**Unmanned crop-spraying helicopter**

**Who and why**
- Spraying contractors treat small, wet or sloping fields where tractors sink and crewed aircraft can't turn.
- They need a radio-controlled helicopter that two people can take out on a light truck.

**Goals**
- Carry 32 litres of spray and fly for 40 minutes on one fuel fill.
- Spray 1.8 litres a minute in total from nozzles at least 1.2 m apart.
- One person changes a full tank without tools, lifting at most 25 kg.

**Limits**
- Unladen mass 71 kg; take-off mass at most 110 kg.
- Main rotor no more than 3.5 m across.
- On the truck, with blades, tanks and spray gear removed as needed: 3.2 m long, 0.9 m wide, 1.25 m high.

**Loads and environment**
- Lands at full take-off mass at 1.2 m/s without lasting damage.
- Rotating parts must be sized for 115% of normal speed.
- Works in dust, rain and drifting farm chemicals, and is hosed down daily.

**Must work with**
- The customer's 73 MHz hand transmitters.
- 12 V on-board electrics, as on the support truck.
- Standard G1/4 flat-fan spray tips.

**Production**
- 300 a year.
- The maker is a light-engineering shop for metal, wood and plastics. It can't lay up fibre laminates.
- Its tumbling barrel takes pieces up to 300 mm long; longer ones are deburred by hand.

## Design

**Power, and what turns the rotor**

At 110 kg the rotor lifts 1,079 N. A 3.115 m disc has 7.6 m², so ideal hover power is 8.2 kW, and about 12.6 kW at a figure of merit of 0.65. At 2.6 m it would be 15 kW. At 3.5 m it would be 11 kW, but the boom grows with the rotor, because I want the two discs tip to tip. I settle on 3.115 m, with the tail axis 1,832 mm behind the mast.

With the tail rotor and gear losses the engine gives about 14.5 kW. Forty minutes of that is 9.7 kWh, or 48 kg of battery at 0.2 kWh/kg: more than the payload. At 0.36 kg/kWh it is 3.5 kg of petrol. I buy a liquid-cooled flat twin of 20.6 kW at 6,000 rpm. Its heads stand out on either side, and the radiator lies in the nose under a louvred duct.

The rotor should turn at 857 rpm, so the reduction is 7:1. In one bevel stage a 16-tooth pinion would need 112 teeth opposite it, a 280 mm wheel between side stays 184 mm apart. I use a 20:40 spur stage, then a 16:56 bevel. The engine's 33 N m becomes 230 N m at the mast before losses, against 140 in a loaded hover. A centrifugal clutch lets the engine idle, and two sprag freewheels of 50 N m let the rotor run on if it stops. The gearcase, mast tower and clutch housing are sand-cast A356, bored afterwards: at 300 a year that suits their cores and thick bearing walls.

**Holding the blades**

Two blades on a teetering hub need one hinge, and each blade comes off for the truck by one 12 mm bolt. Three blades would need a flapping hinge each, or a gimbal. A stabilizer bar above the hub damps the rotor mechanically, so steadiness doesn't rest on the gyros alone.

Without laminating, the blades are routed spruce. Tungsten-filled resin, 980 g in a slot near the leading edge, brings the centre of mass to a quarter of the chord, against flutter. The pull is about 2.0 kg × 0.86 m × 89.7² = 13.8 kN, some 8 MPa in the wood at 400 mm radius. Bonded 7075 plates lead it into the root bush.

With the grip it is 15 kN, and 19.8 kN at 115% speed. Each 42CrMo4 spindle has a 24 mm root, held in the 7075 yoke by a 12 mm shoulder screw. The screw bends under 7.5 kN × (5/2 + 24/4) mm = 64 N m, which is 376 MPa, or 497 at overspeed, against about 1,100 yield. Bearings can't pass the root, so they go on from outboard and an M10 screw of class 12.9 holds them.

I allow 10 N m to pitch each blade. That is 147 N at the 68 mm horn and 80 N after the 24:44 mixing lever. Collective and cyclic together ask about 135 N of one swashplate servo; each gives 300.

**The tail**

At 225 N m of mast torque the tail must push 123 N. Its shaft is a 15 × 1 steel tube at 3,000 rpm. Left free from end to end it would whirl near 900 rpm; two needle bearings cut it into 540 mm spans, which whirl at about 8,000. A hexagon slides in the front coupling as the boom bends.

The boom is two pressed 5052 shells, 1.2 mm thick, welded top and bottom. It tapers from 166 to 100 mm, since the bending moment falls toward the tail, and gives about 145 N/mm sideways at the tail rotor.

The tail blades are routed from bought glass-epoxy plate. Each pulls 0.0605 kg × 0.142 m × 530² = 2.4 kN, or 18 MPa beside its bush. I estimate that they ask 1.7 N m of a servo rated at 2.

**Landing with full tanks**

The backbone is a folded box of 2 mm 5052, riveted shut. Under it two bent 7075 tubes, 36 × 20 × 3, serve as legs and springs. At 2.8 kN a foot, the section at the clamp, 287 mm inboard, reaches 500 MPa. Each side then stores F²L³/6EI = 27 J, so four store 107 J. A touchdown at 1.2 m/s brings 79 J, plus 21 J as the weight sinks. The span between the clamps bends too; I keep that as reserve. In 6061, at 276 MPa, the same tube would store only about 33 J in all. The legs are clamped at the frame, not drilled. The skids are 6061, because they are welded.

That landing is about 10 g. A tank with 16 litres in it weighs some 19 kg with its cradle and rests on the ends of two 20 × 20 × 3 beams of 7075, which see about 470 MPa where they are bolted to the frame, close to their yield at 500. One large tank under the belly would need longer legs, and 32 kg is too much for one person. The side tanks are rotationally moulded HDPE of about 19 litres each. Two ball-lock pins free a cradle, and a valved coupling parts as it lifts.

Each side has its own 1 l/min pump. The spray arms unbolt.

**Skins, wiring and building it**

The side covers are vacuum-formed ASA; smaller housings are injection-moulded. Most brackets are flat laser-cut plates under 300 mm, so they can be tumbled. The frame shell and floor, outriggers, uprights, rear braces, socket plates, tank trays, sprayer beams, cover rails and most tubes are longer and get hand deburring.

A quarter-wave whip for 73 MHz would be about 1 m long and overtop the truck limit, so I use a base-loaded one of 580 mm. Four fuses split the 12 V supply. With all servos at rated load the machine draws 18.8 A from a 15 A regulator, and the battery covers such peaks. The tail loom runs in a conduit above the shaft; spray hoses hang under the arms. Boards sit in sealed cases on rubber posts.

Frame and legs come first, then the gearbox, built on the bench, the rotor head and the engine. Boom and tail follow, then fuel tank, electrics, sprayer, looms and hoses. Covers, tanks and blades go on last. For service the covers swing down 82°, once the tanks are lifted out of their way and two rubber straps are off.

**Against the brief**

- Unladen mass, 71 kg: missed. I estimate 79 kg; metal, wood and thermoplastic cost me weight where laminate would save it. Will the buyer pay for bought-in laminate parts to shed 8 kg, if they can, or accept 79 kg and less spray?
- 32 litres within 110 kg: missed. The tanks hold it, but with 4 kg of fuel about 27 litres can be lifted. Shedding 5 kg would cure that. Brimmed, the tanks bring it to 121 kg, too much for legs and beams; they must be moulded smaller, to hold only what it can lift.
- 40 minutes: to be tested. It needs about 4.7 litres; the tank holds about 5.4.
- Spray rate: two pumps rated at 1 l/min each; to be tested through hoses and tips. Nozzle spacing: met, about 1.42 m between the tips, against 1.2 m.
- Tank change: met, about 19 kg with 16 litres, or 22 kg brimmed, of the 25 kg allowed, and two pins.
- Rotor: met, 3.115 m, under the 3.5 m limit.
- Truck size: met at 2.87 × 0.78 × 1.11 m in a space of 3.2 × 0.9 × 1.25 m, with blades, arms and tanks off and the stabilizer bar turned fore and aft. Tipped to its stop, the bar reaches about 1.22 m.
- Touchdown: not shown. By calculation legs and beams stay just below yield if all four feet land together, but the stress peak at the beams' bolt holes would pass it. The beams must be thicker there, and a landing on one skid worked out; then the whole machine needs a drop test.
- 115% speed: shown only for the main root screws, at 497 of 1,100 MPa. The glued root plates, thrust bearings, both rotors' end screws and fatigue must still be calculated; then a spin test must confirm both rotors.
- 12 V: met; battery, starter and servos are all 12 V. G1/4 tips: to be tried in the bought nozzles.
- 73 MHz: to be tested with the customer's transmitters.
- Dust, rain and chemicals: to be tested.
- Two people and a truck: open. With blades and tanks off about 69 kg is left, some 35 kg each, so it needs a ramp to roll up on its two wheels.
- 300 a year: shop hours and mould costs are still to be worked out.

Three weak spots remain. The centre of mass lies about 40 mm behind the mast with full tanks, which takes some 5 of the 8 degrees of cyclic pitch. Battery and tanks must move forward, and the legs with them, on a longer frame and with the silencer out of their way, until a balance sum, with the tanks full and with them empty, leaves enough to stop it in a gust. At full mast torque the tail blades work at their stall, so yaw reserve must be tried in flight. Wider blades must first keep it from spinning out of control; they need a stronger servo, and their bearings and end screws must be checked for the greater pull. The boom's first bending mode must also be measured against the rotor's twice-a-turn shake at 29 Hz. If they lie close, its sheet must be thicker, and the balance sum must count the added weight.

None of this is in the model below yet. I hold back its release for the tanks, beams, balance, tail blades and boom; the 8 kg wait for the buyer, and so does the size of the tanks.

design.py (build123d, millimetres) builds the pieces and their assembly, and ends with product, the parts list, where each made piece names the folder of its shop programs. Its other words: bodies: what moves as one, the first standing still; joins: how the copies of a body hold; joints: a tree, each at 0 in the pose drawn; stops: copies that meet at the end of a range; loops: pins that close a linkage; couples: gears, screws, belts and cables; order: each copy with the way it comes from, and how far; show: about six seconds of the product at work; bends: pressed aside as the other moves; yearly: how many are made in a year; spec: the ratings, loads, sizes and flows of such a product; drives: what moves each axis; tools: tool points with their payload; balances: it walks, flies, swims or balances; harnesses: wires and cables with their ends, holds and runs, cut to length; tolerances: datums, sizes and fits that matter, by piece. Part 1 of 6:

FILE: design.py
"""Unmanned crop-spraying helicopter. x forward, y to the left, z up; the mast stands on x = y = 0 and the skids on z = 0."""

import functools
import math
from collections import defaultdict, namedtuple
from contextlib import contextmanager

from build123d import *


# ---------------------------------------------------------------- main sizes
HEIGHT = 1078
ROTOR_R = 3115 / 2
TAIL_ROTOR_R = 550 / 2
HUB_Z = 983
TAIL_X, TAIL_Y = -1832, -140
SHAFT_Z = 600  # layshaft, tail shaft and tail rotor
CRANK_Z = 540
DECK_Z, FLOOR_Z = 450, 290
FRAME_Y, FRAME_FRONT, FRAME_REAR = 92, 200, -560
SHEET = 2
PLATE = 3
RUN = 0.04  # play of a running or sliding fit
CORNER_R = 1.5  # inside, where the walls of a moulding meet
RUBBER_STRETCH = 0.025  # of a sleeve on its spigot

X, Y, Z = Vector(1, 0, 0), Vector(0, 1, 0), Vector(0, 0, 1)
SIDES = (1, -1)
PITCH = {3: 0.5, 4: 0.7, 5: 0.8, 6: 1, 8: 1.25, 10: 1.5, 12: 1.75}
CLEAR = {3: 3.4, 4: 4.5, 5: 5.5, 6: 6.6, 8: 9, 10: 11}
HEAD_WAY = {5: 9, 6: 10.5}  # lets a head into a tube, where it clamps one wall and crushes nothing
CUT, KEEP = Mode.SUBTRACT, Mode.INTERSECT


# ---------------------------------------------------------------- features
Bore = namedtuple("Bore", "at along d depth kind")


def drill(at, along, d, depth):
    return Bore(Vector(at), Vector(along), d, depth, "drill")


def ream(at, along, d, depth):
    return Bore(Vector(at), Vector(along), d, depth, "ream")


def tap(at, along, d, depth):
    return Bore(Vector(at), Vector(along), d, depth, "tap")


def through_tube(at, along, d, depth):
    return drill(at, along, CLEAR[d], depth + 1), drill(at, along, HEAD_WAY[d], 5)


# DIN 471 on shafts and DIN 472 in bores: diameter of the seat and of the groove, thickness and width of the ring
Clip, CLIP_PLAY = namedtuple("Clip", "d groove thick width"), 0.1
CLIP_20, CLIP_32, CLIP_42, CLIP_47 = Clip(20, 19, 1.2, 2.6), Clip(32, 33.7, 1.2, 3.2), Clip(42, 44.5, 1.75, 4.1), Clip(47, 49.5, 1.75, 4.4)
# Where a turning part passes close by: plain snap rings without lugs, series SW on shafts and SB in bores
LUGLESS = CLIP_17, CLIP_26, CLIP_55, CLIP_72 = Clip(17, 16.2, 1.2, 1.75), Clip(26, 27.2, 1.2, 2.1), Clip(55, 53.5, 1.5, 2.3), Clip(72, 73.8, 1.5, 2.3)
CORD, CORD_DEPTH, CORD_WIDTH = 1.5, 1.15, 2  # the gearbox's O-rings, squeezed 23%


def groove_width(clip):
    return clip.thick + CLIP_PLAY


def groove(clip, z, seat=None):
    """The corners of a circlip's groove in a profile, from z upward."""
    r, top = (seat or clip.d) / 2, round(z + groove_width(clip), 2)
    return [(r, z), (clip.groove / 2, z), (clip.groove / 2, top), (r, top)]


def sin(angle):
    return math.sin(math.radians(angle))


def cos(angle):
    return math.cos(math.radians(angle))


def tan(angle):
    return math.tan(math.radians(angle))


def polar(r, angle, z=0):
    return Vector(r * cos(angle), r * sin(angle), z)


def facing(at, way, across=None):
    """The place of a piece whose z axis points that way."""
    return Plane(Vector(at), x_dir=across, z_dir=Vector(way)).location


def outline(corners):
    """A face through corners (u, v) or (u, v, radius)."""
    turn = sum(a[0] * b[1] - a[1] * b[0] for a, b in zip(corners, [*corners[1:], corners[0]]))
    face = Face(Wire.make_polygon([c[:2] for c in (corners if turn > 0 else corners[::-1])]))
    for u, v, radius in (c for c in corners if len(c) > 2):
        face = face.fillet_2d(radius, [face.vertices().sort_by_distance((u, v, 0))[0]])
    return face


def disc(u, v, d):
    return Face(Wire.make_circle(d / 2, Plane((u, v, 0))))


def oblong(u0, u1, v0, v1, radius=0):
    return [(u, v, radius) if radius else (u, v) for u, v in ((u0, v0), (u1, v0), (u1, v1), (u0, v1))]


def plan(corners, z0, z1, mode=Mode.ADD):
    """Extrudes an outline in (x, y)."""
    return extrude(Pos(0, 0, z0) * outline(corners), z1 - z0, dir=Z, mode=mode)


def side_view(corners, y0, y1, mode=Mode.ADD):
    """Extrudes an outline in (x, z)."""
    return extrude(Plane.XZ.offset(-y0) * outline(corners), y1 - y0, dir=Y, mode=mode)


def end_view(corners, x0, x1, mode=Mode.ADD):
    """Extrudes an outline in (y, z)."""
    return extrude(Plane.YZ.offset(x0) * outline(corners), x1 - x0, dir=X, mode=mode)


def turned(profile, place=Location(), mode=Mode.ADD):
    """Revolves an outline in (radius, height) about the z axis of its place."""
    return revolve(place * (Plane.XZ * outline(profile)), Axis.Z.located(place), mode=mode)


def ring(inner, outer, z0, z1, edge=0):
    """The profile of a ring between two diameters, with chamfered outer edges."""
    a, b = inner / 2, outer / 2
    return [(a, z0), (b - edge, z0), (b, z0 + edge), (b, z1 - edge), (b - edge, z1), (a, z1)] if edge else oblong(a, b, z0, z1)


def stepped(z, *lands, edge=0.5):
    """The profile of a shaft from z through lands (diameter, end), with chamfered ends."""
    points = []
    for d, end in lands:
        points += [(d / 2, z), (d / 2, end)]
        z = end
    (r0, z0), (r1, z1) = points[0], points[-1]
    return [(0, z0), (r0 - edge, z0), (r0, z0 + edge), *points[1:-1], (r1, z1 - edge), (r1 - edge, z1), (0, z1)]


def boss(at, along, d, length, mode=Mode.ADD):
    return add(Solid.make_cylinder(d / 2, length, Plane(Vector(at), z_dir=Vector(along))), mode=mode)


def peg(at, along, d, length, draft=1, mode=Mode.ADD):
    """A moulded boss or core pin, d across at its root."""
    return add(Solid.make_cone(d / 2, d / 2 - length * tan(draft), length, Plane(Vector(at), z_dir=Vector(along))), mode=mode)


def holes(bores):
    """Drills, reams and taps. A tap drill goes three pitches further than the thread, and each hole ends in the drill's point."""
    cutters = []
    for b in bores:
        r = b.d / 2
        core, end = {"tap": (r - PITCH.get(b.d, 0) / 2, b.depth + 3 * PITCH.get(b.d, 0)), "ream": (r - 0.1, b.depth + 1), "drill": (r, b.depth)}[b.kind]
        shape = [(0, 0), (r, 0), (r, b.depth), *([(core, b.depth), (core, end)] if core < r else []), (0, end + 0.6 * core)]
        cutters.append(facing(b.at, b.along) * Solid.revolve(Plane.XZ * outline(shape), 360, Axis.Z))
    if cutters:
        add(cutters, mode=CUT)


def seats(table):
    """Stepped bores, each given by its mouth, its way in, and the diameter and depth of each step."""
    for at, along, steps in table:
        for d, depth in steps:
            boss(at, along, d, depth, CUT)


def lead_ins(table):
    """45 degree chamfers, each given by the mouth of a bore, its way in, its diameter and the chamfer's width."""
    for at, along, d, width in table:
        turned([(0, -0.5), (d / 2 + width + 0.5, -0.5), (d / 2 - 0.5, width + 0.5), (0, width + 0.5)], facing(at, along), CUT)


def pierce(places, along, d, length):
    """Equal plain holes through a wall."""
    add([Solid.make_cylinder(d / 2, length, Plane(Vector(p), z_dir=along)) for p in places], mode=CUT)


def faired(rows, count):
    """Rows at even steps, on curves that pass through the given ones without overshooting them."""
    steps = [math.hypot(b[0] - a[0], 1.5 * max(abs(v - u) for u, v in zip(a[1:], b[1:]))) for a, b in zip(rows, rows[1:])]
    rates = [[(v - u) / h for u, v in zip(a, b)] for a, b, h in zip(rows, rows[1:], steps)]
    slopes = [rates[0], *([2 * p * q / (p + q) if p * q > 0 else 0 for p, q in zip(a, b)] for a, b in zip(rates, rates[1:])), rates[-1]]
    out = []
    for i in range(count):
        s, k = i * sum(steps) / (count - 1), 0
        while k < len(steps) - 1 and s > steps[k]:
            s, k = s - steps[k], k + 1
        t, h = s / steps[k], steps[k]
        out.append([(1 + 2 * t) * (1 - t) ** 2 * a + t * (1 - t) ** 2 * h * p + t * t * (3 - 2 * t) * b + t * t * (t - 1) * h * q for a, b, p, q in zip(rows[k], rows[k + 1], slopes[k], slopes[k + 1])])
    return out


def oval(height, u0, u1, v0, v1, fullness):
    """A closed section: fullness 2 is an ellipse, 4 nearly a box."""
    bulge = lambda c: math.copysign(abs(round(c, 9)) ** (2 / fullness), c)
    return [Vector((u0 + u1 + (u1 - u0) * bulge(cos(a))) / 2, (v0 + v1 + (v1 - v0) * bulge(sin(a))) / 2, height) for a in (22.5 * k + 45 for k in range(16))]


def pod(plane, rows, wall=0, count=16):
    """A smooth solid through rows (height over the plane, u0, u1, v0, v1, fullness); with a wall, the room inside it."""
    rings, run, sections = [oval(*row) for row in faired(rows, count)], [0], []
    for k in range(16):
        run.append(run[-1] + (1.2 if k % 4 in (1, 2) else 1))
    for k, points in enumerate(rings):
        moved = []
        for i, (point, before, after) in enumerate(zip(points, rings[max(k - 1, 0)], rings[min(k + 1, count - 1)])):
            inward = Z.cross((points[(i + 1) % 16] - point).normalized() + (point - points[i - 1]).normalized()).normalized()
            moved.append(point + inward * wall * math.hypot(1, (after - before).dot(inward) / (after - before).Z))
        sections.append(plane * Wire([Edge.make_spline(moved, periodic=True, parameters=run)]))
    return Solid.make_loft(sections)


def half_thickness(share, thick, tail):
    """Of a symmetric four-digit aerofoil with a blunt trailing edge, at that share of its chord."""
    return 5 * thick * (0.2969 * math.sqrt(share) - 0.126 * share - 0.3516 * share**2 + 0.2843 * share**3 - 0.1036 * share**4) + tail / 2 * share


def aerofoil(x, nose, chord, thick, tail):
    """A blade's section across x, its leading edge at y = -nose."""
    shares = [(k / 10) ** 2 for k in range(11)]
    upper = [Vector(x, chord * s - nose, half_thickness(s, thick, tail)) for s in shares]
    points = [*upper[:0:-1], *(Vector(p.X, p.Y, -p.Z) for p in upper)]
    return Wire([Edge.make_spline(points, parameters=list(range(len(points)))), Edge.make_line(points[-1], points[0])])


def wing(stations, tail):
    return add(Solid.make_loft([aerofoil(*station, tail) for station in stations], ruled=True))


# ---------------------------------------------------------------- side covers
COVER_WALL = 1.7
SILL_Z, SEAM = 470, 0.25
# x, height of the spine, then y and z of the deck edge, the shoulder, the flank and the crease, and y of the sill
COVER_ROWS = [
    (-760, 658, 42, 656, 78, 632, 90, 602, 93, 575, 88),
    (-660, 688, 52, 684, 86, 658, 98, 620, 108, 590, 104),
    (-608, 748, 64, 745, 102, 712, 106, 626, 122, 596, 118),
    (-500, 772, 74, 769, 130, 724, 124, 620, 158, 588, 154),
    (-360, 795, 78, 786, 146, 736, 152, 608, 190, 574, 176),
    (-220, 820, 80, 809, 152, 750, 168, 585, 180, 526, 180),
    (-120, 837, 82, 824, 154, 758, 176, 625, 180, 520, 180),
    (0, 842, 86, 829, 158, 762, 178, 660, 180, 565, 180),
    (90, 841, 93, 827, 162, 760, 194, 668, 197, 594, 181),
    (190, 835, 104, 822, 165, 755, 260, 664, 274, 606, 246),
    (260, 824, 112, 811, 166, 748, 262, 668, 274, 606, 246),
    (360, 788, 116, 777, 162, 724, 238, 660, 252, 590, 224),
    (480, 726, 114, 717, 152, 678, 200, 630, 214, 562, 188),
    (600, 658, 108, 651, 138, 620, 162, 588, 173, 536, 150),
    (690, 602, 96, 597, 122, 576, 135, 552, 140, 526, 122),
    (735, 566, 68, 563, 98, 551, 108, 535, 110, 520, 94),
    (752, 548, 46, 546, 72, 538, 80, 527, 82, 515, 68),
]
COVER_BLENDS = (0.4, 0.45, 0.3, 0.1, 0.3)  # share of each facet that the blend at its corner takes
NOSE_X = COVER_ROWS[-1][0]
COVER_TRIM = [(770, SILL_Z), (770, 860), (-715, 860), (-715, 645), (-600, SILL_Z, 20)]
CHEEK_SLOT = [(640, 546, 6), (632, 574, 6), (385, 618, 5), (385, 604, 5)]
CHEEK_PLACE, CHEEK_DEPTH, CHEEK_SLOPE, CHEEK_BLEND = Pos(600, 168, 560) * Rot(0, 0, -21) * Rot(-79, 0, 0), 7, 32, 8
CHEEK = [(57, 22, 8), (46, -15, 8), (-242, -64, 6), (-242, -41, 6), (0, 14, 80)]
REAR_VENT = [(-190, 752, 5), (-540, 730, 6), (-520, 672, 8), (-190, 738, 5)]
FLARE_VENT = [(-480, 492, 6), (-590, 492, 6), (-645, 590, 6)]
SNORKEL_X, SNORKEL_Z, SNORKEL_D = 80, 703, 32
DUCT_Y, DUCT_REAR, DUCT_FRONT = 100, 150, 728
FUEL_X, PANEL_X = -205, -365
MAST_OPENING, FILLER_OPENING = 168, 104
DUCT_OPENING = [(x, s * y, r) for s in SIDES for x, y, r in ((DUCT_FRONT + 2, 62, 10), (670, DUCT_Y + 2, 40), (DUCT_REAR - 2, DUCT_Y + 2, 12))[::s]]
PANEL_OPENING = oblong(PANEL_X - 40, PANEL_X + 40, -58, 58, 9)
WAIST_Y = 180
HINGE_XS, HINGE_RIVET_Z, HINGE_RIVETS = (-20, -190), 486, (-7, 7)
COVER_HOLES = [drill((x + dx, WAIST_Y, HINGE_RIVET_Z), -Y, 4.1, 4) for x in HINGE_XS for dx in HINGE_RIVETS]
LATCH_Y, LATCH_W, LATCH_STRETCH = 18, 30, 1.4  # each rubber strap pulls the covers on to their rests with 30 N
LATCHES = [(Vector(NOSE_X, 0, 500), X), (Vector(-500, 0, 772), Vector(-sin(11), 0, cos(11)))]
COVER_HOLES += [drill(at + Y * LATCH_Y + out, -out, 5, 5) for at, out in LATCHES]


def cover_corners(row):
    """The corners of a section from the spine down; below the sill it runs on to the forming table."""
    _, top, *rest, sill = row
    return [Vector(-10, top + 1), *(Vector(y, z) for y, z in zip(rest[::2], rest[1::2])), Vector(sill, SILL_Z - 22), Vector(-10, SILL_Z - 50)]


@functools.cache
def cover_body(wall=0):
    """The left half of the body; with a wall, the room inside it."""
    rows, sections = faired(COVER_ROWS, 166), []
    for k, row in list(enumerate(rows))[::3]:
        before, after = rows[max(k - 1, 0)], rows[min(k + 1, len(rows) - 1)]
        corners, drift = cover_corners(row), [(b - a) / (after[0] - before[0]) for a, b in zip(cover_corners(before), cover_corners(after))]
        normals = [(b - a).normalized().cross(Z) for a, b in zip(corners, corners[1:])]
        moved = []
        for i, corner in enumerate(corners):
            a, b = normals[max(i - 1, 0)], normals[min(i, len(normals) - 1)]
            inward = (a + b).normalized()
            moved.append(corner + inward * wall * math.hypot(1, drift[i].dot(inward)) / inward.dot(a))
        moved[0], moved[-1] = Vector(-10, moved[0].Y), Vector(-10, moved[-1].Y)
        edges, start = [], moved[0]
        for a, b, c, share in zip(moved, moved[1:], moved[2:], COVER_BLENDS):
            lead = 0.12 if c is moved[-1] else share
            edges += [Edge.make_line(start, b + (a - b) * lead), Edge.make_bezier(b + (a - b) * lead, b, b + (c - b) * share)]
            start = b + (c - b) * share
        sections.append(Plane.YZ.offset(row[0]) * Wire([*edges, Edge.make_line(start, moved[-1]), Edge.make_line(moved[-1], moved[0])]))
    whole = Solid.make_loft(sections)
    return whole.split(Plane.YZ.offset(NOSE_X - wall), Keep.BOTTOM) if wall else whole


def cheek_hollow(wall=0):
    """The sunk panel round the cheek slot."""
    edge, floor = outline(CHEEK).outer_wire(), -CHEEK_DEPTH - wall
    hollow = Solid.make_loft([Pos(0, 0, floor + rise) * edge.offset_2d(1 + wall * tan(CHEEK_SLOPE / 2) + rise / tan(CHEEK_SLOPE)) for rise in (0, 16)], ruled=True)
    return CHEEK_PLACE * hollow.fillet(CHEEK_BLEND + wall, hollow.edges().group_by(Axis.Z)[0])


def cover_form(wall=0):
    with BuildPart() as form:
        add(cover_body(wall), clean=False)
        add(cheek_hollow(wall), clean=False, mode=CUT)
    return form.part


def skin_hole(x, z):
    """A rivet's hole, square to the left cover's skin."""
    at, out = max((hit for face in cover_body().faces() for hit in face.find_intersection_points(Axis((x, 0, z), Y))), key=lambda hit: hit[0].Y)
    return drill(at, -out, 3.1, 6)


GRILLE_HOLES = [skin_hole(x, z) for x, z in ((-170, 749), (-360, 747), (-546, 735), (-524, 666), (-360, 698))]
SNORKEL_HOLES = [skin_hole(SNORKEL_X + dx, SNORKEL_Z + dz) for dx, dz in ((0, 31), (-9, -29), (9, -29))]


@functools.cache
def make_left_cover():
    outside, room = cover_form(), cover_form(COVER_WALL)
    with BuildPart() as cover:
        add(outside, clean=False)
        extrude(Plane.XZ.offset(-SEAM) * outline(COVER_TRIM), 300, dir=Y, clean=False, mode=KEEP)
        extrude([Plane.XZ * window for window in (outline(CHEEK_SLOT), outline(REAR_VENT), outline(FLARE_VENT), disc(SNORKEL_X, SNORKEL_Z, SNORKEL_D))], 300, dir=Y, clean=False, mode=CUT)
        extrude([Pos(0, 0, 520) * opening for opening in (outline(DUCT_OPENING), outline(PANEL_OPENING), disc(0, 0, MAST_OPENING), disc(FUEL_X, 0, FILLER_OPENING))], 400, dir=Z, clean=False, mode=CUT)
        add(room, clean=False, mode=CUT)
        holes(COVER_HOLES + GRILLE_HOLES + SNORKEL_HOLES)
    return cover.part


def make_right_cover():
    left = make_left_cover()
    with BuildPart() as cover:
        mirror(left, Plane.XZ)
    return cover.part


GLUE, GRILLE_THICK = 0.1, 2.8
GRILLE = [(-160, 765, 6), (-557, 741, 6), (-529, 658, 8), (-160, 733, 6)]


def cover_room():
    return Pos(0, -GLUE, 0) * cover_body(COVER_WALL)


def lining(corners):
    """A layer against the left cover's inner face, within an outline."""
    patch = cover_room() & Solid.extrude(Plane.XZ.offset(-50) * outline(corners), Y * 250)
    return patch - Pos(0, -GRILLE_THICK, 0) * cover_room()


@functools.cache
def make_left_grille(drilled=True):
    frame = lining(GRILLE)
    with BuildPart() as grille:
        add(frame)
        slots = [[(front, z + 3 + (front + 515) * rise), (-515, z + 3), (-515, z - 3), (front, z - 3 + (front + 515) * rise)] for front, z, rise in ((-215, 723, 0.07), (-300, 710, 0.08), (-380, 697, 0.09), (-450, 684, 0.1))]
        extrude([Plane.XZ * outline(slot) for slot in slots], 300, dir=Y, mode=CUT)
        holes(GRILLE_HOLES * drilled)
    return grille.part


def make_right_grille():
    left = make_left_grille()
    with BuildPart() as grille:
        mirror(left, Plane.XZ)
    return grille.part


SNORKEL_END, SNORKEL_BORE, SNORKEL_WALL = Vector(SNORKEL_X, 110, SNORKEL_Z), 31, 3.5
SNORKEL_FLANGE = [(SNORKEL_X + s * dx, SNORKEL_Z + dz, r) for s in SIDES for dx, dz, r in ((16, -36, 4), (29, 4, 20), (7, 38, 5))[::s]]


@functools.cache
def make_left_snorkel(drilled=True):
    room, flange = Pos(0, -1, 0) * cover_room(), lining(SNORKEL_FLANGE)
    with BuildPart() as snorkel:
        peg(SNORKEL_END, Y, SNORKEL_BORE + 2 * SNORKEL_WALL, 110, -1)
        add(room, mode=KEEP)
        add(flange)
        peg(SNORKEL_END, Y, SNORKEL_BORE, 110, -1, CUT)
        holes(SNORKEL_HOLES * drilled)
    return snorkel.part


def make_right_snorkel():
    left = make_left_snorkel()
    with BuildPart() as snorkel:
        mirror(left, Plane.XZ)
    return snorkel.part


RAIL_Y, RAIL_Z, RAIL_D, COVER_SWING = 158, 464, 14, 82  # the covers stop short of the engine guards
HINGE_X = sum(HINGE_XS) / 2
HINGE_STOPS = [x - HINGE_X for x in HINGE_XS]
HINGE_HALF, HINGE_SLOT, KNUCKLE_R, KNUCKLE_WRAP, STOP_PIN_HALF = 100, 2.4, RAIL_D / 2 + 0.15, 280, 16.5  # the last two in degrees
HINGE_REACH, HINGE_RISE = WAIST_Y - COVER_WALL - RAIL_Y - GLUE, HINGE_RIVET_Z - RAIL_Z


def make_cover_hinge():
    """About the rail's axis. Two pins on top of the rail run in its slots and end the swing."""
    back, r = HINGE_REACH - SHEET, KNUCKLE_R
    with BuildPart() as hinge:
        end_view([(c[0] + back, c[1] - r - SHEET, *c[2:]) for c in l_section(back, r + SHEET + HINGE_RISE + 9)], -HINGE_HALF, HINGE_HALF)
        revolve(Plane.XZ * outline(oblong(-HINGE_HALF, HINGE_HALF, -r - SHEET, -r)), -Axis.X, KNUCKLE_WRAP)
        for x in HINGE_STOPS:
            revolve(Rot(-STOP_PIN_HALF, 0, 0) * (Plane.XZ * outline(oblong(x - HINGE_SLOT, x + HINGE_SLOT, r - 1, r + SHEET + 1))), Axis.X, COVER_SWING + 2 * STOP_PIN_HALF, mode=CUT)
        pierce([(x + dx, back, HINGE_RISE) for x in HINGE_STOPS for dx in HINGE_RIVETS], Y, 4.1, SHEET)
    return hinge.part


def make_latch_strap():
    with BuildPart() as strap:
        plan(oblong(-LATCH_W / 2, LATCH_W / 2, -LATCH_Y - 12, LATCH_Y + 12, 8), 0, 3)
        pierce([(0, s * (LATCH_Y - LATCH_STRETCH), 0) for s in SIDES], Z, 5, 3)
    return strap.part


# ---------------------------------------------------------------- nose duct, drawn along its slope from the foot of the scoop
DUCT_SLOPE = 29
DUCT_PLACE = Pos(690, 0, 604) * Rot(0, DUCT_SLOPE, 0)
DUCT_DEPTH, DUCT_WALL, WELL_X, WELL_Y, WELL_DRAFT = 46, 2.5, (-305, -20), 78, 2
VANES = (-40, 0, 40)
DUCT_SCREWS = [(x, s * 89) for x in (-110, -285) for s in SIDES]
DUCT_FACE = [(42, -9), (0, 0, 60), (-385, 0, 60), (-430, -19)]
BROW_CREST = [(-432, 12), (-500, -12, 150), (-580, -53)]
BROW_SILL = [(-581, -64), (-450, -32), DUCT_FACE[-1]]
BROW_SECTION = [(DUCT_Y, -70), (DUCT_Y - 2, 16)]
SCOOP_TOP = [(-131, -12), (-85, 0), (-5, 104), (40, 112)]


def lowered(corners, by):
    return [(c[0], c[1] - by, *c[2:]) for c in corners]


def well(grow=0, z=0):
    """The section of the well that leads to the radiator."""
    grow += z * tan(WELL_DRAFT)
    return Pos(0, 0, z) * outline(oblong(WELL_X[0] - grow, WELL_X[1] + grow, -WELL_Y - grow, WELL_Y + grow, 12 + grow))


def duct_pockets():
    loft([well(), well(z=-DUCT_DEPTH)], mode=CUT)
    for x, y in DUCT_SCREWS:
        peg((x, y, 0), -Z, 10, DUCT_DEPTH - 3, mode=CUT)


def brow(wall=0):
    """The hood over the upper vent; with a wall, the room under it."""
    (y0, z0), (y1, z1) = BROW_SECTION
    with BuildPart() as hood:
        side_view([*lowered(BROW_CREST, wall), *([(-590, -70), (-420, -70), (-420, 9)] if wall else BROW_SILL)], -y0, y0)
        end_view([(y0 - wall, z0), (y1 - wall, z1), (wall - y1, z1), (wall - y0, z0)], -600, -400, KEEP)
        if wall:
            fillet([e for e in hood.edges() if abs(e.center().Y) > y1 / 2 and e.center().Z > BROW_CREST[-1][1] and e.center().X < BROW_CREST[0][0]], CORNER_R)
    return hood.part


def make_nose_duct():
    w, hood, lip, crest = DUCT_WALL, brow() - brow(DUCT_WALL), DUCT_FACE[-1], BROW_CREST[0]
    (y0, z0), (y1, z1) = BROW_SECTION
    under_lip = lambda by: (lip[0] + by * (lip[0] - crest[0]) / (crest[1] - lip[1]), lip[1] - by)
    with BuildPart() as posts:
        for s in SIDES:
            end_view([(s * y0, z0), (s * y1, z1), (s * (y1 - 1.8), z1), (s * (y1 - 2.8), z0)], -440, -330)
            end_view([(s * 32 - 2.6, z0), (s * 32 - 1, z1), (s * 32 + 1, z1), (s * 32 + 2.6, z0)], -440, -330)
        side_view([lip, crest, (-345, -0.5), (-385, -2), under_lip(1.5)], -y0, y0, KEEP)
    with BuildPart() as duct:
        side_view(DUCT_FACE + [under_lip(w)] + lowered(DUCT_FACE, w)[-2::-1], -DUCT_Y, DUCT_Y)
        plan([(lip[0], -DUCT_Y), (-26, -DUCT_Y, 40), (42, -59, 8), (42, 59, 8), (-26, DUCT_Y, 40), (lip[0], DUCT_Y)], -30, 5, KEEP)
        loft([well(w, -1), well(w, -DUCT_DEPTH)])
        fillet(duct.faces().filter_by(Axis.Z).filter_by_position(Axis.Z, -w - 0.1, -w + 0.1)[0].inner_wires()[0].edges(), w / 2)
        for x, y in DUCT_SCREWS:
            peg((x, y, -1), -Z, 14, DUCT_DEPTH - 1)
        duct_pockets()
        for y in VANES:
            vane = side_view([(-305, -DUCT_DEPTH), (-20, -DUCT_DEPTH), (-19.5, -16), (-270, 2, 30), (-305.5, -6)], y - 2, y + 2, Mode.PRIVATE)
            add(vane & end_view([(y - 1.7, -DUCT_DEPTH), (y + 1.7, -DUCT_DEPTH), (y + 1, 4), (y - 1, 4)], -310, -10, Mode.PRIVATE))
        add([posts.part, hood])
        vane_ends = [e for e in duct.edges().filter_by_position(Axis.X, *WELL_X) if abs(e.center().Y) < max(VANES) + w and abs(e.tangent_at().Z) > 0.9]
        post_roots = [e for e in duct.edges().filter_by_position(Axis.X, lip[0] + w, WELL_X[0] - 10 * w) if abs(e.center().Y) < y1 - 1 and e.center().Z < 0.1 and abs(e.tangent_at().X) > 0.5]
        fillet(vane_ends + post_roots, w / 2)
        pierce([(x, y, 0) for x, y in DUCT_SCREWS], -Z, CLEAR[4], DUCT_DEPTH)
    return duct.part


def scoop_body(wall=0):
    """Its foot lies in the well; with a wall, the room inside it."""
    by, foot = wall + 0.15, SCOOP_TOP[0][1]
    shrink = foot * tan(WELL_DRAFT)
    rows = ((WELL_X[1] + shrink, WELL_Y + shrink, foot, 12 + shrink), (WELL_X[1], WELL_Y, 0, 12), (24, WELL_Y + 11, 112, 30))
    return Solid.make_loft([(Pos(0, 0, z) * outline([(-140, by - y), (x - by, by - y, r - by), (x - by, y - by, r - by), (-140, y - by)])).outer_wire() for x, y, z, r in rows], ruled=True)


def make_duct_scoop():
    (x, foot), *top = SCOOP_TOP
    with BuildPart() as scoop:
        add(scoop_body())
        add(scoop_body(DUCT_WALL), mode=CUT)
        side_view([(x, foot), (x, foot + 2), *top, (top[-1][0], foot)], -DUCT_Y, DUCT_Y, KEEP)
    return scoop.part


# ---------------------------------------------------------------- tail boom and fin
BOOM_WALL = 1.2
BOOM_ROOT_Z, BOOM_ROOT_D, BOOM_END_D = 570, 166, 100
WELD_GAP = 0.15  # between the shells' trimmed edges
BOOM_FRONT, BOOM_END = -385, -1645
BOOM_ROWS = [(BOOM_END, SHAFT_Z, BOOM_END_D), (-1605, SHAFT_Z, BOOM_END_D), (-700, BOOM_ROOT_Z, BOOM_ROOT_D), (BOOM_FRONT, BOOM_ROOT_Z, BOOM_ROOT_D)]
GPS_X = -1040
CARRIER_XS, CARRIER_HALF, NEEDLE_W = (-720, -1260), 5, 16  # three equal spans put the tail shaft's whirl at 8000 rpm, against 3000
NEEDLE_D, RACE_D, RACE_W = 24, 18, 25.5  # drawn cup HK1816 on an inner ring IR 15 x 18 x 25.5, long enough for the shaft to float
NEEDLE_SEAT_D = NEEDLE_D - 0.03  # R6, as a drawn cup wants in light alloy
RING_XS, RING_THICK, RING_BOLT_Z = (-412, -548), 12, 64
DIAGONALS = [Vector(0, cos(a), sin(a)) for a in range(45, 360, 90)]
CONE_SCREW_AT = Vector(BOOM_END + 16, 0, SHAFT_Z)


def boom_at(x):
    """Height of the axis and diameter on the tapered length."""
    (x0, z0, d0), (x1, z1, d1) = BOOM_ROWS[1:3]
    share = (x - x0) / (x1 - x0)
    return z0 + (z1 - z0) * share, d0 + (d1 - d0) * share


def on_taper(x, way):
    """The point of the boom's skin on that side of its axis, and the way out of the skin."""
    here, ahead = (Vector(at, 0, boom_at(at)[0]) + way * boom_at(at)[1] / 2 for at in (x, x + 1))
    return here, (way - X * (ahead - here).dot(way)).normalized()


BOOM_HOLES = [drill(CONE_SCREW_AT + way * BOOM_END_D / 2, -way, CLEAR[5], 3) for way in DIAGONALS]
BOOM_HOLES += [drill(Vector(x, 0, BOOM_ROOT_Z) + way * BOOM_ROOT_D / 2, -way, CLEAR[5], 3) for x in RING_XS for way in DIAGONALS]
BOOM_HOLES += [drill(at, -out, 4.1, 3) for at, out in (on_taper(x, way) for x in CARRIER_XS for way in DIAGONALS)]


def boom_body(wall=0, past=0):
    ends = {BOOM_END: -past, BOOM_FRONT: past}
    return Solid.make_loft([Wire.make_circle(d / 2 - wall, Plane((x + ends.get(x, 0), 0, z), x_dir=(0, 1, -2), z_dir=X)) for x, z, d in BOOM_ROWS], ruled=True)


def boom_shell(side):
    """Welded together they give 145 N/mm at the tail rotor, and a first bending mode well above the rotor's 14 Hz."""
    with BuildPart() as shell:
        add(boom_body())
        add(boom_body(BOOM_WALL, 1), mode=CUT)
        split(bisect_by=Plane(Y * side * WELD_GAP / 2, z_dir=Y * side))
        holes([hole for hole in BOOM_HOLES if hole.at.Y * side > 0])
    return shell.part


def make_left_boom_shell():
    return boom_shell(1)


def make_right_boom_shell():
    return boom_shell(-1)


GPS_Z, SADDLE_WALL = 664, 3
GPS_SCREWS = [(GPS_X + s * 46, 0) for s in SIDES]


def saddle_body(wall=0):
    return Solid.make_loft([(Pos(GPS_X, 0, z) * outline(oblong(wall - x, x - wall, wall - y, y - wall, y - 6 - wall))).outer_wire() for z, x, y in ((636, 84, 40), (GPS_Z - wall, 62 + wall / 2, 38))])


def make_aerial_saddle():
    with BuildPart() as saddle:
        add(saddle_body())
        add(saddle_body(SADDLE_WALL), mode=CUT)
        for x, y in GPS_SCREWS:
            peg((x, y, GPS_Z - 1), -Z, 8.6, 20)
        fillet(saddle.faces().filter_by(Axis.Z).sort_by(Axis.Z)[-2].edges(), CORNER_R)
        add(boom_body(-GLUE), mode=CUT)
        pierce([(x, y, GPS_Z) for x, y in GPS_SCREWS], -Z, 3.3, 20)
    return saddle.part


COWL_WALL = 2.4
COWL_FRONT, COWL_REAR = BOOM_END - 0.3, -2022
COWL_ROWS = [(COWL_REAR - 1, -22, 22, 602, 656, 2.6), (-1955, -39, 39, 564, 662, 3), (-1880, -47, 47, 552, 664, 3.4), (-1770, -50, 50, 550, 659, 3.2), (-1675, -50, 50, 550, 651, 2.1), (COWL_FRONT + 1, -50, 50, 550, 650, 2)]
FIN_TOP, FIN_ROOT_ZS, COWL_CORNER_R = 855, (645, 670), 2
FIN_ROWS = [(636, -1904, -1656, -19, 19, 2), (690, -1894, -1686, -17, 17, 2), (745, -1908, -1762, -13, 13, 2), (FIN_TOP + 1, -2004, -1922, -7, 7, 2)]
COWL_SCREW_XS, COWL_TIE, AERIAL_PORT = (BOOM_END - 9, -1786), (-1985, 630), Vector(-1882, 25, 578)


def cowl_screws(side):
    """x and z of each screw, and how far out the face under its head lies."""
    return [(COWL_SCREW_XS[0], SHAFT_Z, BOOM_END_D / 2), (COWL_SCREW_XS[1], SHAFT_Z, abs(TAIL_CASE_Y[side > 0]) + 3), *[(*COWL_TIE, 3)] * (side > 0)]


@functools.cache
def cowl_body(side, wall=0):
    """One half, its ends drafted from the seam; with a wall, the room inside it."""
    with BuildPart() as half:
        add([pod(Plane.YZ, COWL_ROWS, wall), pod(Plane.XY, [(z, x0 + 2 * wall, x1 - 2 * wall, y0 + wall, y1 - wall, n) for z, x0, x1, y0, y1, n in FIN_ROWS])])
        if not wall:
            fillet(half.edges().filter_by_position(Axis.Z, *FIN_ROOT_ZS).filter_by_position(Axis.X, *FIN_ROWS[0][1:3]).filter_by_position(Axis.Y, *FIN_ROWS[0][3:5]), COWL_CORNER_R)
        ends = [Plane.XZ.offset(-side * y) * outline(oblong(COWL_REAR + wall + by, COWL_FRONT + wall - by, 530, FIN_TOP - wall - by)) for y, by in ((0, 0), (60, 1))]
        loft(ends, mode=KEEP)
        if wall:
            fillet([e for e in half.edges() if abs(e.center().Y) > 1 and (e.center().X < COWL_REAR + 2 * wall or e.center().Z > FIN_TOP - 2 * wall)], COWL_CORNER_R)
        for x, z, seat in cowl_screws(side)[1:]:
            peg((x, side * (seat - 3 * bool(wall)), z), Y * side, 8.6 + 2 * wall, 50, -1, CUT)
        if wall and side < 0:
            peg((COWL_TIE[0], 0, COWL_TIE[1]), -Y, 7.4, 50, -0.7, CUT)
    return half.part


def cowl_half(side):
    outside, room = cowl_body(side), cowl_body(side, COWL_WALL)
    with BuildPart() as half:
        add(outside)
        add(room, mode=CUT)
        boss((GUARD_X, 0, 540), Z, GUARD_PORT_D, 30, CUT)
        pierce([(x, 0, z) for x, z, _ in cowl_screws(side)], Y * side, CLEAR[4], 60)
        if side > 0:
            peg(AERIAL_PORT, Y, 10, 30, 2, CUT)
        else:
            boss((COWL_TIE[0], 0, COWL_TIE[1]), -Y, 3.3, 28, CUT)
            window = Plane.XZ.offset(30) * outline([(TAIL_X + 24, SHAFT_Z - 24, 20), (TAIL_X + 24, SHAFT_Z + 24, 20), (TAIL_X - 53, SHAFT_Z + 21, 14), (TAIL_X - 53, SHAFT_Z - 21, 14)])
            extrude(window, 30, taper=2, mode=CUT)
    return half.part


def make_left_tail_cowl():
    return cowl_half(1)


def make_right_tail_cowl():
    return cowl_half(-1)


# ---------------------------------------------------------------- box frame
BEND_R = 2
INNER_Y = FRAME_Y - SHEET
BELLY_X, BELLY_ANGLE, BELLY_LENGTH = -340, 26, 230
FLANGE, RIVET_Z = 22, 13
LEG_XS, CLAMP_Y, CLAMP_BOLT_X = (160, -300), 70, 30
TANK_X, POST_X = -50, 158
BEAM_XS, BEAM_BOLT_Y = (TANK_X + POST_X, TANK_X - POST_X), 75
RAIL_ENDS = (112, -310)
OUTRIGGER_RIVETS = [(14, y) for y in (-70, 0, 70)]
STRAP_SCREWS = [(-185, s * 74) for s in SIDES]
MOUNT_Z = 430
STAY_FEET, UPRIGHT_X, BRACKET_FEET = (70, 0, -75), -270, (-380, -460, -535)
GUARD_BOLT, GUARD_POST, SUMP_Y = (180, 420), (328, 445), 45  # on the frame, and on the engine's sump
PUMP_BOX_SCREWS = [(x, 326) for x in (45, -145)]
SIDE_NUTS = [(x, MOUNT_Z) for x in (*STAY_FEET, UPRIGHT_X, *BRACKET_FEET)] + [(UPRIGHT_X, MOUNT_Z - 50), GUARD_BOLT] + PUMP_BOX_SCREWS
LOOM_X, LOOM_Y, LOOM_HOLE = -118, -45, 24
LAMP_SCREWS = [(x, 0) for x in (75, 205)]
LAMP_LEAD_X, SPRAYER_LEAD_X = 45, -250
# place, length and rivets along each channel that closes the box
FLOOR = (Pos(BELLY_X + 2, 0, FLOOR_Z), FRAME_FRONT - BELLY_X - 2, (15, 130, 440, 490))
BELLY = (Pos(BELLY_X - 12, 0, FLOOR_Z + 12 * tan(BELLY_ANGLE)) * Rot(0, 0, 180) * Rot(0, -BELLY_ANGLE, 0), BELLY_LENGTH, (15, 95, 170))
BULKHEAD = (Pos(FRAME_FRONT, 0, FLOOR_Z + FLANGE + 1) * Rot(0, -90, 0), 96, (15, 75))


def u_section(half, height, thick=SHEET):
    """A channel open upward, its back on v = 0."""
    return [(-half, height), (-half, 0, BEND_R + thick), (half, 0, BEND_R + thick), (half, height), (half - thick, height), (half - thick, thick, BEND_R), (thick - half, thick, BEND_R), (thick - half, height)]


def upside_down(corners, top):
    return [(c[0], top - c[1], *c[2:]) for c in corners]


def spot(place, *point):
    return (place * Pos(*point)).position


def heading(place, way):
    return spot(place, *way) - place.position


FRAME_SIDE = [(FRAME_FRONT, DECK_Z), (FRAME_REAR, DECK_Z), (FRAME_REAR, FLOOR_Z + (BELLY_X - FRAME_REAR) * tan(BELLY_ANGLE)), (BELLY_X, FLOOR_Z), (FRAME_FRONT, FLOOR_Z)]
FRAME_RIVETS = [spot(place, x, 0, RIVET_Z) for place, _, rivets in (FLOOR, BELLY, BULKHEAD) for x in rivets]
CLINCH_HOLE = {5: 6.4, 6: 8.7}
SIDE_HOLES = [(p.X, p.Z, 4.1) for p in FRAME_RIVETS] + [(x, z, CLINCH_HOLE[6]) for x, z in SIDE_NUTS]
DECK_RIVETS = [(end - s * x, y) for end, s in zip(RAIL_ENDS, SIDES) for x, y in OUTRIGGER_RIVETS]
DECK_HOLES = [(x, y, 4.1) for x, y in DECK_RIVETS] + [(x, y, CLINCH_HOLE[5]) for x, y in STRAP_SCREWS] + [(LOOM_X, LOOM_Y, LOOM_HOLE), *((x, 0, 100) for x in (0, -390, -500))]
FLOOR_BOLTS = [(x + t * CLAMP_BOLT_X, s * CLAMP_Y) for x in LEG_XS for s in SIDES for t in SIDES] + [(x, s * BEAM_BOLT_Y) for x in BEAM_XS for s in SIDES]
FLOOR_HOLES = [(x - FLOOR[0].position.X, y, d) for x, y, d in [*((x, y, CLINCH_HOLE[6]) for x, y in FLOOR_BOLTS), (SPRAYER_LEAD_X, 0, LOOM_HOLE), (0, 0, 100)]]
BELLY_HOLES = [*((x, y, CLINCH_HOLE[5]) for x, y in LAMP_SCREWS), (LAMP_LEAD_X, 0, LOOM_HOLE)]
ENGINE_MOUNT_BOLTS = [(s * 70, 395) for s in SIDES]
BULKHEAD_HOLES = [(48, s * 40, 44) for s in SIDES] + [(z - BULKHEAD[0].position.Z, y, CLINCH_HOLE[6]) for y, z in ENGINE_MOUNT_BOLTS]


def make_frame_shell():
    with BuildPart() as shell:
        end_view(upside_down(u_section(FRAME_Y, DECK_Z - FLOOR_Z), DECK_Z), FRAME_REAR, FRAME_FRONT)
        side_view(FRAME_SIDE, -FRAME_Y, FRAME_Y, KEEP)
        extrude([Plane.XZ * disc(*hole) for hole in SIDE_HOLES], FRAME_Y, both=True, mode=CUT)
        extrude([Pos(0, 0, DECK_Z) * disc(*hole) for hole in DECK_HOLES], -SHEET, mode=CUT)
    return shell.part


def channel(length, rivets, web_holes, half=INNER_Y, hole=4.1, rise=RIVET_Z):
    with BuildPart() as piece:
        end_view(u_section(half, rise + FLANGE - RIVET_Z), 0, length)
        pierce([(x, -half, rise) for x in rivets], Y, hole, 2 * half)
        extrude([disc(*hole) for hole in web_holes], SHEET, mode=CUT)
    return piece.part


def make_frame_floor():
    return channel(*FLOOR[1:], FLOOR_HOLES)


def make_belly_plate():
    return channel(*BELLY[1:], BELLY_HOLES)


def make_bulkhead():
    return channel(*BULKHEAD[1:], BULKHEAD_HOLES)


def plate(corners, round_holes=(), windows=(), thick=PLATE):
    """A flat piece about its middle plane."""
    with BuildPart() as piece:
        plan(corners, -thick / 2, thick / 2)
        extrude([*(disc(*hole) for hole in round_holes), *(outline(w) for w in windows)], thick, both=True, mode=CUT)
    return piece.part


def l_section(foot, height, thick=SHEET, radius=BEND_R):
    """An angle whose upright stands on u = 0 and whose foot runs toward -u."""
    return [(-foot, 0), (thick, 0, radius + thick), (thick, height), (0, height), (0, thick, radius), (-foot, thick)]


OUTRIGGER_Y, OUTRIGGER_LEG = RAIL_Y + 7, 22


def make_outrigger():
    with BuildPart() as outrigger:
        side_view(l_section(OUTRIGGER_LEG, OUTRIGGER_LEG), -OUTRIGGER_Y, OUTRIGGER_Y)
        pierce([(-x, y, 0) for x, y in OUTRIGGER_RIVETS], Z, 4.1, SHEET)
        pierce([(0, s * RAIL_Y, RAIL_Z - DECK_Z) for s in SIDES], X, CLEAR[5], SHEET)
    return outrigger.part


RAIL_HOLES = [tap((x, 0, 0), -X * s, 5, 13) for x, s in zip(RAIL_ENDS, SIDES)] + [ream((x, 0, RAIL_D / 2), -Z, 4, RAIL_D) for x in HINGE_XS]


def make_cover_rail():
    with BuildPart() as rail:
        boss((RAIL_ENDS[1], 0, 0), X, RAIL_D, RAIL_ENDS[0] - RAIL_ENDS[1])
        holes(RAIL_HOLES)
    return rail.part


# ---------------------------------------------------------------- struts and brackets, drawn as seen from the side
STRUT_W = 22
SHELF_Z = 630
SHELF_BOLT_Z, FRONT_BRACE_Z, PANEL_BOLT_ZS = SHELF_Z - RIVET_Z, 570, (664, 688)
FRONT_BRACE = (Vector(UPRIGHT_X, FRONT_BRACE_Z), Vector(STAY_FEET[2], MOUNT_Z))
REAR_BRACE = (Vector(UPRIGHT_X, SHELF_BOLT_Z), Vector(BRACKET_FEET[2], MOUNT_Z))
CASE_BOLT_X, CASE_BOLT_Z = 40, 590
RING_BOLTS = [(RING_XS[0], BOOM_ROOT_Z + RING_BOLT_Z), *((RING_XS[1], BOOM_ROOT_Z + s * RING_BOLT_Z) for s in SIDES)]
PANEL_Z, PANEL_SCREW_XS = 748, (PANEL_X - 20, PANEL_X + 20)


def strut(length, bolts):
    """A strip with bolt holes at those distances along it, and lightening holes between them."""
    light = [(x, 0, 11) for x in range(20, int(length), 18) if all(abs(x - b) > 15 for b in bolts)]
    return plate(oblong(-STRUT_W / 2, length + STRUT_W / 2, -STRUT_W / 2, STRUT_W / 2, 8), [(b, 0, CLEAR[6]) for b in bolts] + light)


def make_upright():
    foot = MOUNT_Z - 50
    return strut(PANEL_BOLT_ZS[1] - foot, [z - foot for z in (foot, MOUNT_Z, FRONT_BRACE_Z, SHELF_BOLT_Z, *PANEL_BOLT_ZS)])


def make_front_brace():
    length = (FRONT_BRACE[1] - FRONT_BRACE[0]).length
    return strut(length, (0, length))


def make_rear_brace():
    length = (REAR_BRACE[1] - REAR_BRACE[0]).length
    return strut(length, (0, length))


def make_panel_bracket():
    edge = [(UPRIGHT_X + 11, 652, 8), (UPRIGHT_X + 11, 700, 8), (PANEL_X + 32, PANEL_Z + 10, 8), (PANEL_X - 32, PANEL_Z + 10, 8), (PANEL_X - 32, PANEL_Z - 10, 8), (PANEL_X + 5, PANEL_Z - 22, 20), (UPRIGHT_X - 14, 652, 8)]
    return plate(edge, [*((UPRIGHT_X, z, CLEAR[6]) for z in PANEL_BOLT_ZS), *((x, PANEL_Z, CLEAR[4]) for x in PANEL_SCREW_XS), *((UPRIGHT_X - 24 - 18 * k, 694 + 16 * k, 16) for k in range(3))])


UNIT_SCREWS = [(s * 45, 520) for s in SIDES]  # regulator on the left stay, engine controller on the right


def make_gearbox_stay():
    edge = [(84, MOUNT_Z - 12, 8), (84, MOUNT_Z + 20, 20), (CASE_BOLT_X + 12, CASE_BOLT_Z + 14, 10), (-CASE_BOLT_X - 12, CASE_BOLT_Z + 14, 10), (-88, MOUNT_Z + 20, 20), (-88, MOUNT_Z - 12, 8)]
    bolts = [*((x, MOUNT_Z, CLEAR[6]) for x in STAY_FEET), *((s * CASE_BOLT_X, CASE_BOLT_Z, CLEAR[8]) for s in SIDES), *((x, z, CLINCH_HOLE[5]) for x, z in UNIT_SCREWS)]
    return plate(edge, bolts, [[(48, 452, 8), (16, 572, 8), (-16, 572, 8), (-50, 452, 8)]])


def make_boom_bracket():
    edge = [(-366, MOUNT_Z - 12, 8), (-366, 470, 20), (-398, 520, 20), (-398, 648, 8), (-562, 648, 8), (-562, MOUNT_Z - 12, 8)]
    bolts = [*((x, MOUNT_Z, CLEAR[6]) for x in BRACKET_FEET), *((x, z, CLEAR[6]) for x, z in RING_BOLTS)]
    return plate(edge, bolts, [[(-436, 622, 8), (-540, 622, 8), (-490, 500, 8)]])


ISOLATOR_Y, RING_TOP, RING_CORNER = 52, 90, 118
RING_HOLES = [tap((0, s * FRAME_Y, t * RING_BOLT_Z), -Y * s, 6, 15) for s in SIDES for t in SIDES] + [tap((0, s * ISOLATOR_Y, RING_TOP), -Z, 5, 12) for s in SIDES]
RING_HOLES += [drill(way * RING_CORNER, -way, CLEAR[5], RING_CORNER - BOOM_ROOT_D / 2 + 1) for way in DIAGONALS]


def make_boom_ring():
    with BuildPart() as collar:
        end_view(oblong(-FRAME_Y, FRAME_Y, -RING_TOP, RING_TOP), -RING_THICK / 2, RING_THICK / 2)
        chamfer(collar.edges().filter_by(Axis.X), FRAME_Y + RING_TOP - RING_CORNER / cos(45))
        boss((-RING_THICK, 0, 0), X, BOOM_ROOT_D + 0.2, 2 * RING_THICK, CUT)
        holes(RING_HOLES)
    return collar.part


def make_cross_brace():
    """Ties the tops of the two rings together, under the posts of the avionics case."""
    x, y = (RING_XS[0] - RING_XS[1]) / 2, ISOLATOR_Y
    windows = [w for s in SIDES for w in ([(0, s * 6, 4), (x - 13, s * (y - 3), 3), (13 - x, s * (y - 3), 3)], [(s * 8, 0, 4), (s * (x - 6), y - 11, 3), (s * (x - 6), 11 - y, 3)])]
    return plate(oblong(-x - 9, x + 9, -y - 9, y + 9, 9), [(s * x, t * y, CLEAR[5]) for s in SIDES for t in SIDES], windows, SHEET)


GUARD_Y, GUARD_THICK = 164, 6


def make_engine_guard():
    edge = [(167, 432, 10), (306, 437, 10), (315, 457, 8), (341, 457, 8), (350, 438, 10), (398, 440, 14), (316, 250, 12), (262, 250, 12), (300, 402, 14), (167, 408, 10)]
    return plate(edge, [(*GUARD_BOLT, CLEAR[6]), (*GUARD_POST, CLEAR[8])], [[(368, 420, 6), (304, 270, 6), (286, 270, 6), (323, 420, 6)]], GUARD_THICK)

def sleeve(inner, outer, length, edge=0):
    with BuildPart() as piece:
        turned(ring(inner, outer, 0, length, edge))
    return piece.part


def make_guard_spacer():
    return sleeve(8, 18, GUARD_Y - FRAME_Y)


def make_guard_post():
    return sleeve(10, 18, GUARD_Y - SUMP_Y)


# ---------------------------------------------------------------- landing gear
LEG_W, LEG_T, LEG_WALL, LEG_EDGE, LEG_R, LEG_LEAN = 36, 20, 3, 4, 180, 12
SKID_Y, SKID_D, SKID_WALL, SKID_R, LOOP_H = 367, 20, 1.5, 40, 116
POST_T, POST_BOLTS = 5, (34, 104)
LEG_FOOT = Vector(0, SKID_Y, SKID_D / 2) + Vector(0, cos(LEG_LEAN), sin(LEG_LEAN)) * (LEG_T + POST_T) / 2
LEG_UP = Vector(0, -sin(LEG_LEAN), cos(LEG_LEAN))
LEG_KNEE = LEG_FOOT + LEG_UP * (FLOOR_Z - LEG_T / 2 - LEG_FOOT.Z) / LEG_UP.Z
SKID_PATH = [(LEG_XS[0] + LEG_W / 2, LOOP_H, 0), (285, LOOP_H, 0), (322, 0, 0), (-458, 0, 0), (-450, LOOP_H, 0), (LEG_XS[1] - LEG_W / 2, LOOP_H, 0)]
WHEEL_AT, WHEEL_D = (368, 56), 92


def flipped(v, side):
    return Vector(v.X, v.Y * side, v.Z)


def skid_place(side):
    """The skid's plane: x forward, y up its lean."""
    return Pos(0, side * SKID_Y, SKID_D / 2) * Rot(90 + side * LEG_LEAN, 0, 0)


LEG_PATH = [LEG_FOOT + LEG_UP * 14, LEG_KNEE, flipped(LEG_KNEE, -1), flipped(LEG_FOOT + LEG_UP * 14, -1)]
LEG_OUT = LEG_UP.cross(X)
LEG_HOLES = [hole for s in SIDES for v in POST_BOLTS for hole in through_tube(flipped(LEG_FOOT + LEG_UP * v + LEG_OUT * LEG_T / 2, s), flipped(-LEG_OUT, s), 6, LEG_T)]
CLAMP_W, CLAMP_EAR, CLAMP_GAP = 20, 10, 0.2
CLAMP_HOLES = [drill((s * CLAMP_BOLT_X, -CLAMP_EAR, 0), Y, CLEAR[6], CLAMP_EAR) for s in SIDES]


def bent(path, radius, d=None, wall=0, section=None, bores=()):
    """Rod, tube or bar along straights that meet at these corners."""
    with BuildPart() as piece:
        with BuildLine() as line:
            FilletPolyline(*path, radius=radius)
        with BuildSketch(Plane(Vector(path[0]), x_dir=X if section else None, z_dir=Vector(path[1]) - Vector(path[0]))):
            RectangleRounded(*section) if section else Circle(d / 2)
            if wall:
                RectangleRounded(section[0] - 2 * wall, section[1] - 2 * wall, section[2] - wall, mode=CUT) if section else Circle(d / 2 - wall, mode=CUT)
        sweep(path=line.line)
        holes(bores)
    return piece.part


def make_leg():
    """A spring of 7075, undrilled between its knees: at full load it takes a touchdown at 1.4 m/s without a set."""
    return bent(LEG_PATH, LEG_R, wall=LEG_WALL, section=(LEG_W, LEG_T, LEG_EDGE), bores=LEG_HOLES)


def make_leg_clamp():
    """A saddle, seen from the side; its screws draw the leg up against the floor."""
    inner, ear = LEG_W / 2 + 0.2, CLAMP_BOLT_X + 7
    half = [(inner, -LEG_T, 3.5), (inner, -CLAMP_GAP), (ear, -CLAMP_GAP, 1), (ear, -CLAMP_EAR, 1), (inner + 3.3, -CLAMP_EAR, 3.2), (inner + 3.3, -LEG_T - 6, 7)]
    with BuildPart() as clamp:
        plan(half + [(-c[0], *c[1:]) for c in half[::-1]], -CLAMP_W / 2, CLAMP_W / 2)
        holes(CLAMP_HOLES)
    return clamp.part


def make_skid():
    return bent(SKID_PATH, SKID_R, SKID_D, SKID_WALL)


def make_skid_post():
    w = LEG_W / 2
    return plate([(-w, SKID_D / 2), (w, SKID_D / 2), (w, LOOP_H + 16, 4), (-w, LOOP_H + 16, 4)], [(0, v, CLEAR[6]) for v in POST_BOLTS], thick=POST_T)


def make_wheel_lug():
    top, foot = Vector(SKID_PATH[1]), Vector(SKID_PATH[2])
    down = (foot - top).normalized()
    a, b = (top + down * run + Z.cross(down) * SKID_D / 2 for run in (31, 65))
    x, y = WHEEL_AT
    return plate([(a.X, a.Y), (b.X, b.Y), (x + 11, y - 12, 9), (x + 11, y + 10, 9)], [(x, y, 6.2)], thick=POST_T)


# ---------------------------------------------------------------- main gearbox
DRAFT = 1.5
SPUR_MODULE, PINION_TEETH, WHEEL_TEETH, BACKLASH = 2, 20, 40, 0.15
BEVEL_MODULE, BEVEL_PINION_TEETH, CROWN_TEETH, BEVEL_FACE = 2.5, 16, 56, 20
CASE_TOP, CASE_BOTTOM, CASE_FOOT, CASE_FRONT, CASE_REAR, CASE_BORE = 655, 505, 500, 96, -88, 152
LID_PLAN = [(95, -56, 6), (95, 56, 6), (48, 85, 20), (-48, 85, 20), (-88, 42, 6), (-88, -42, 6), (-48, -85, 20), (48, -85, 20)]
LID_TOP, TOWER_TOP, TOWER_FOOT_D = 663, 750, 74.5
LID_SCREWS = [(x, s * y) for x, y in ((82, 44), (40, 76), (-40, 76), (-78, 36)) for s in SIDES]
LID_DOWELS = [(86, 30), (-81, -18)]
DOWEL_POSITION = 0.03  # the zone for each hole of a pair, which is reamed in one set-up
DOWEL_SLIP = 6.02  # the dowels are pressed into the gearcase; tower and clutch housing slide on to them
BELL_BACK, ENGINE_FACE, ENGINE_LUG, ENGINE_MOUNT = 146, 215, 10, 4
BELL_SCREWS = [(s * y, z) for y, z in ((47, 632), (42, 555), (42, 520)) for s in SIDES]
BELL_DOWELS = [(-49, 578), (49, 578)]
ENGINE_BOLTS = [(s * 60, CRANK_Z + t * 52) for s in SIDES for t in SIDES]
QUILL_SCREWS = [polar(33, a) for a in range(45, 360, 90)]
CAP_SCREWS = [polar(38, a) for a in range(45, 360, 90)]
MAST_D, MAST_FOOT, LOWER_BEARING_Z, CROWN_Z, COLLAR_Z, UPPER_BEARING_Z = 30, 492, 503, 522, 582, 730
ALONG_X = Plane.YZ.location  # a turned piece's z axis along x, its x axis along y
LAY_PLACE, INPUT_PLACE = Pos(0, 0, SHAFT_Z) * ALONG_X, Pos(0, 0, CRANK_Z) * ALONG_X
AFT_PLACE = facing((0, 0, SHAFT_Z), -X, Y)

CASE_HOLES = [tap((x, y, CASE_TOP), -Z, 5, 10) for x, y in LID_SCREWS] + [ream((x, y, CASE_TOP), -Z, 6, 9) for x, y in LID_DOWELS]
CASE_HOLES += [tap((CASE_FRONT, y, z), -X, 6, 13) for y, z in BELL_SCREWS] + [ream((CASE_FRONT, y, z), -X, 6, 9) for y, z in BELL_DOWELS]
CASE_HOLES += [tap((CASE_REAR, p.X, SHAFT_Z + p.Y), X, 5, 10) for p in QUILL_SCREWS] + [tap(p + Z * CASE_FOOT, Z, 5, 11) for p in CAP_SCREWS]
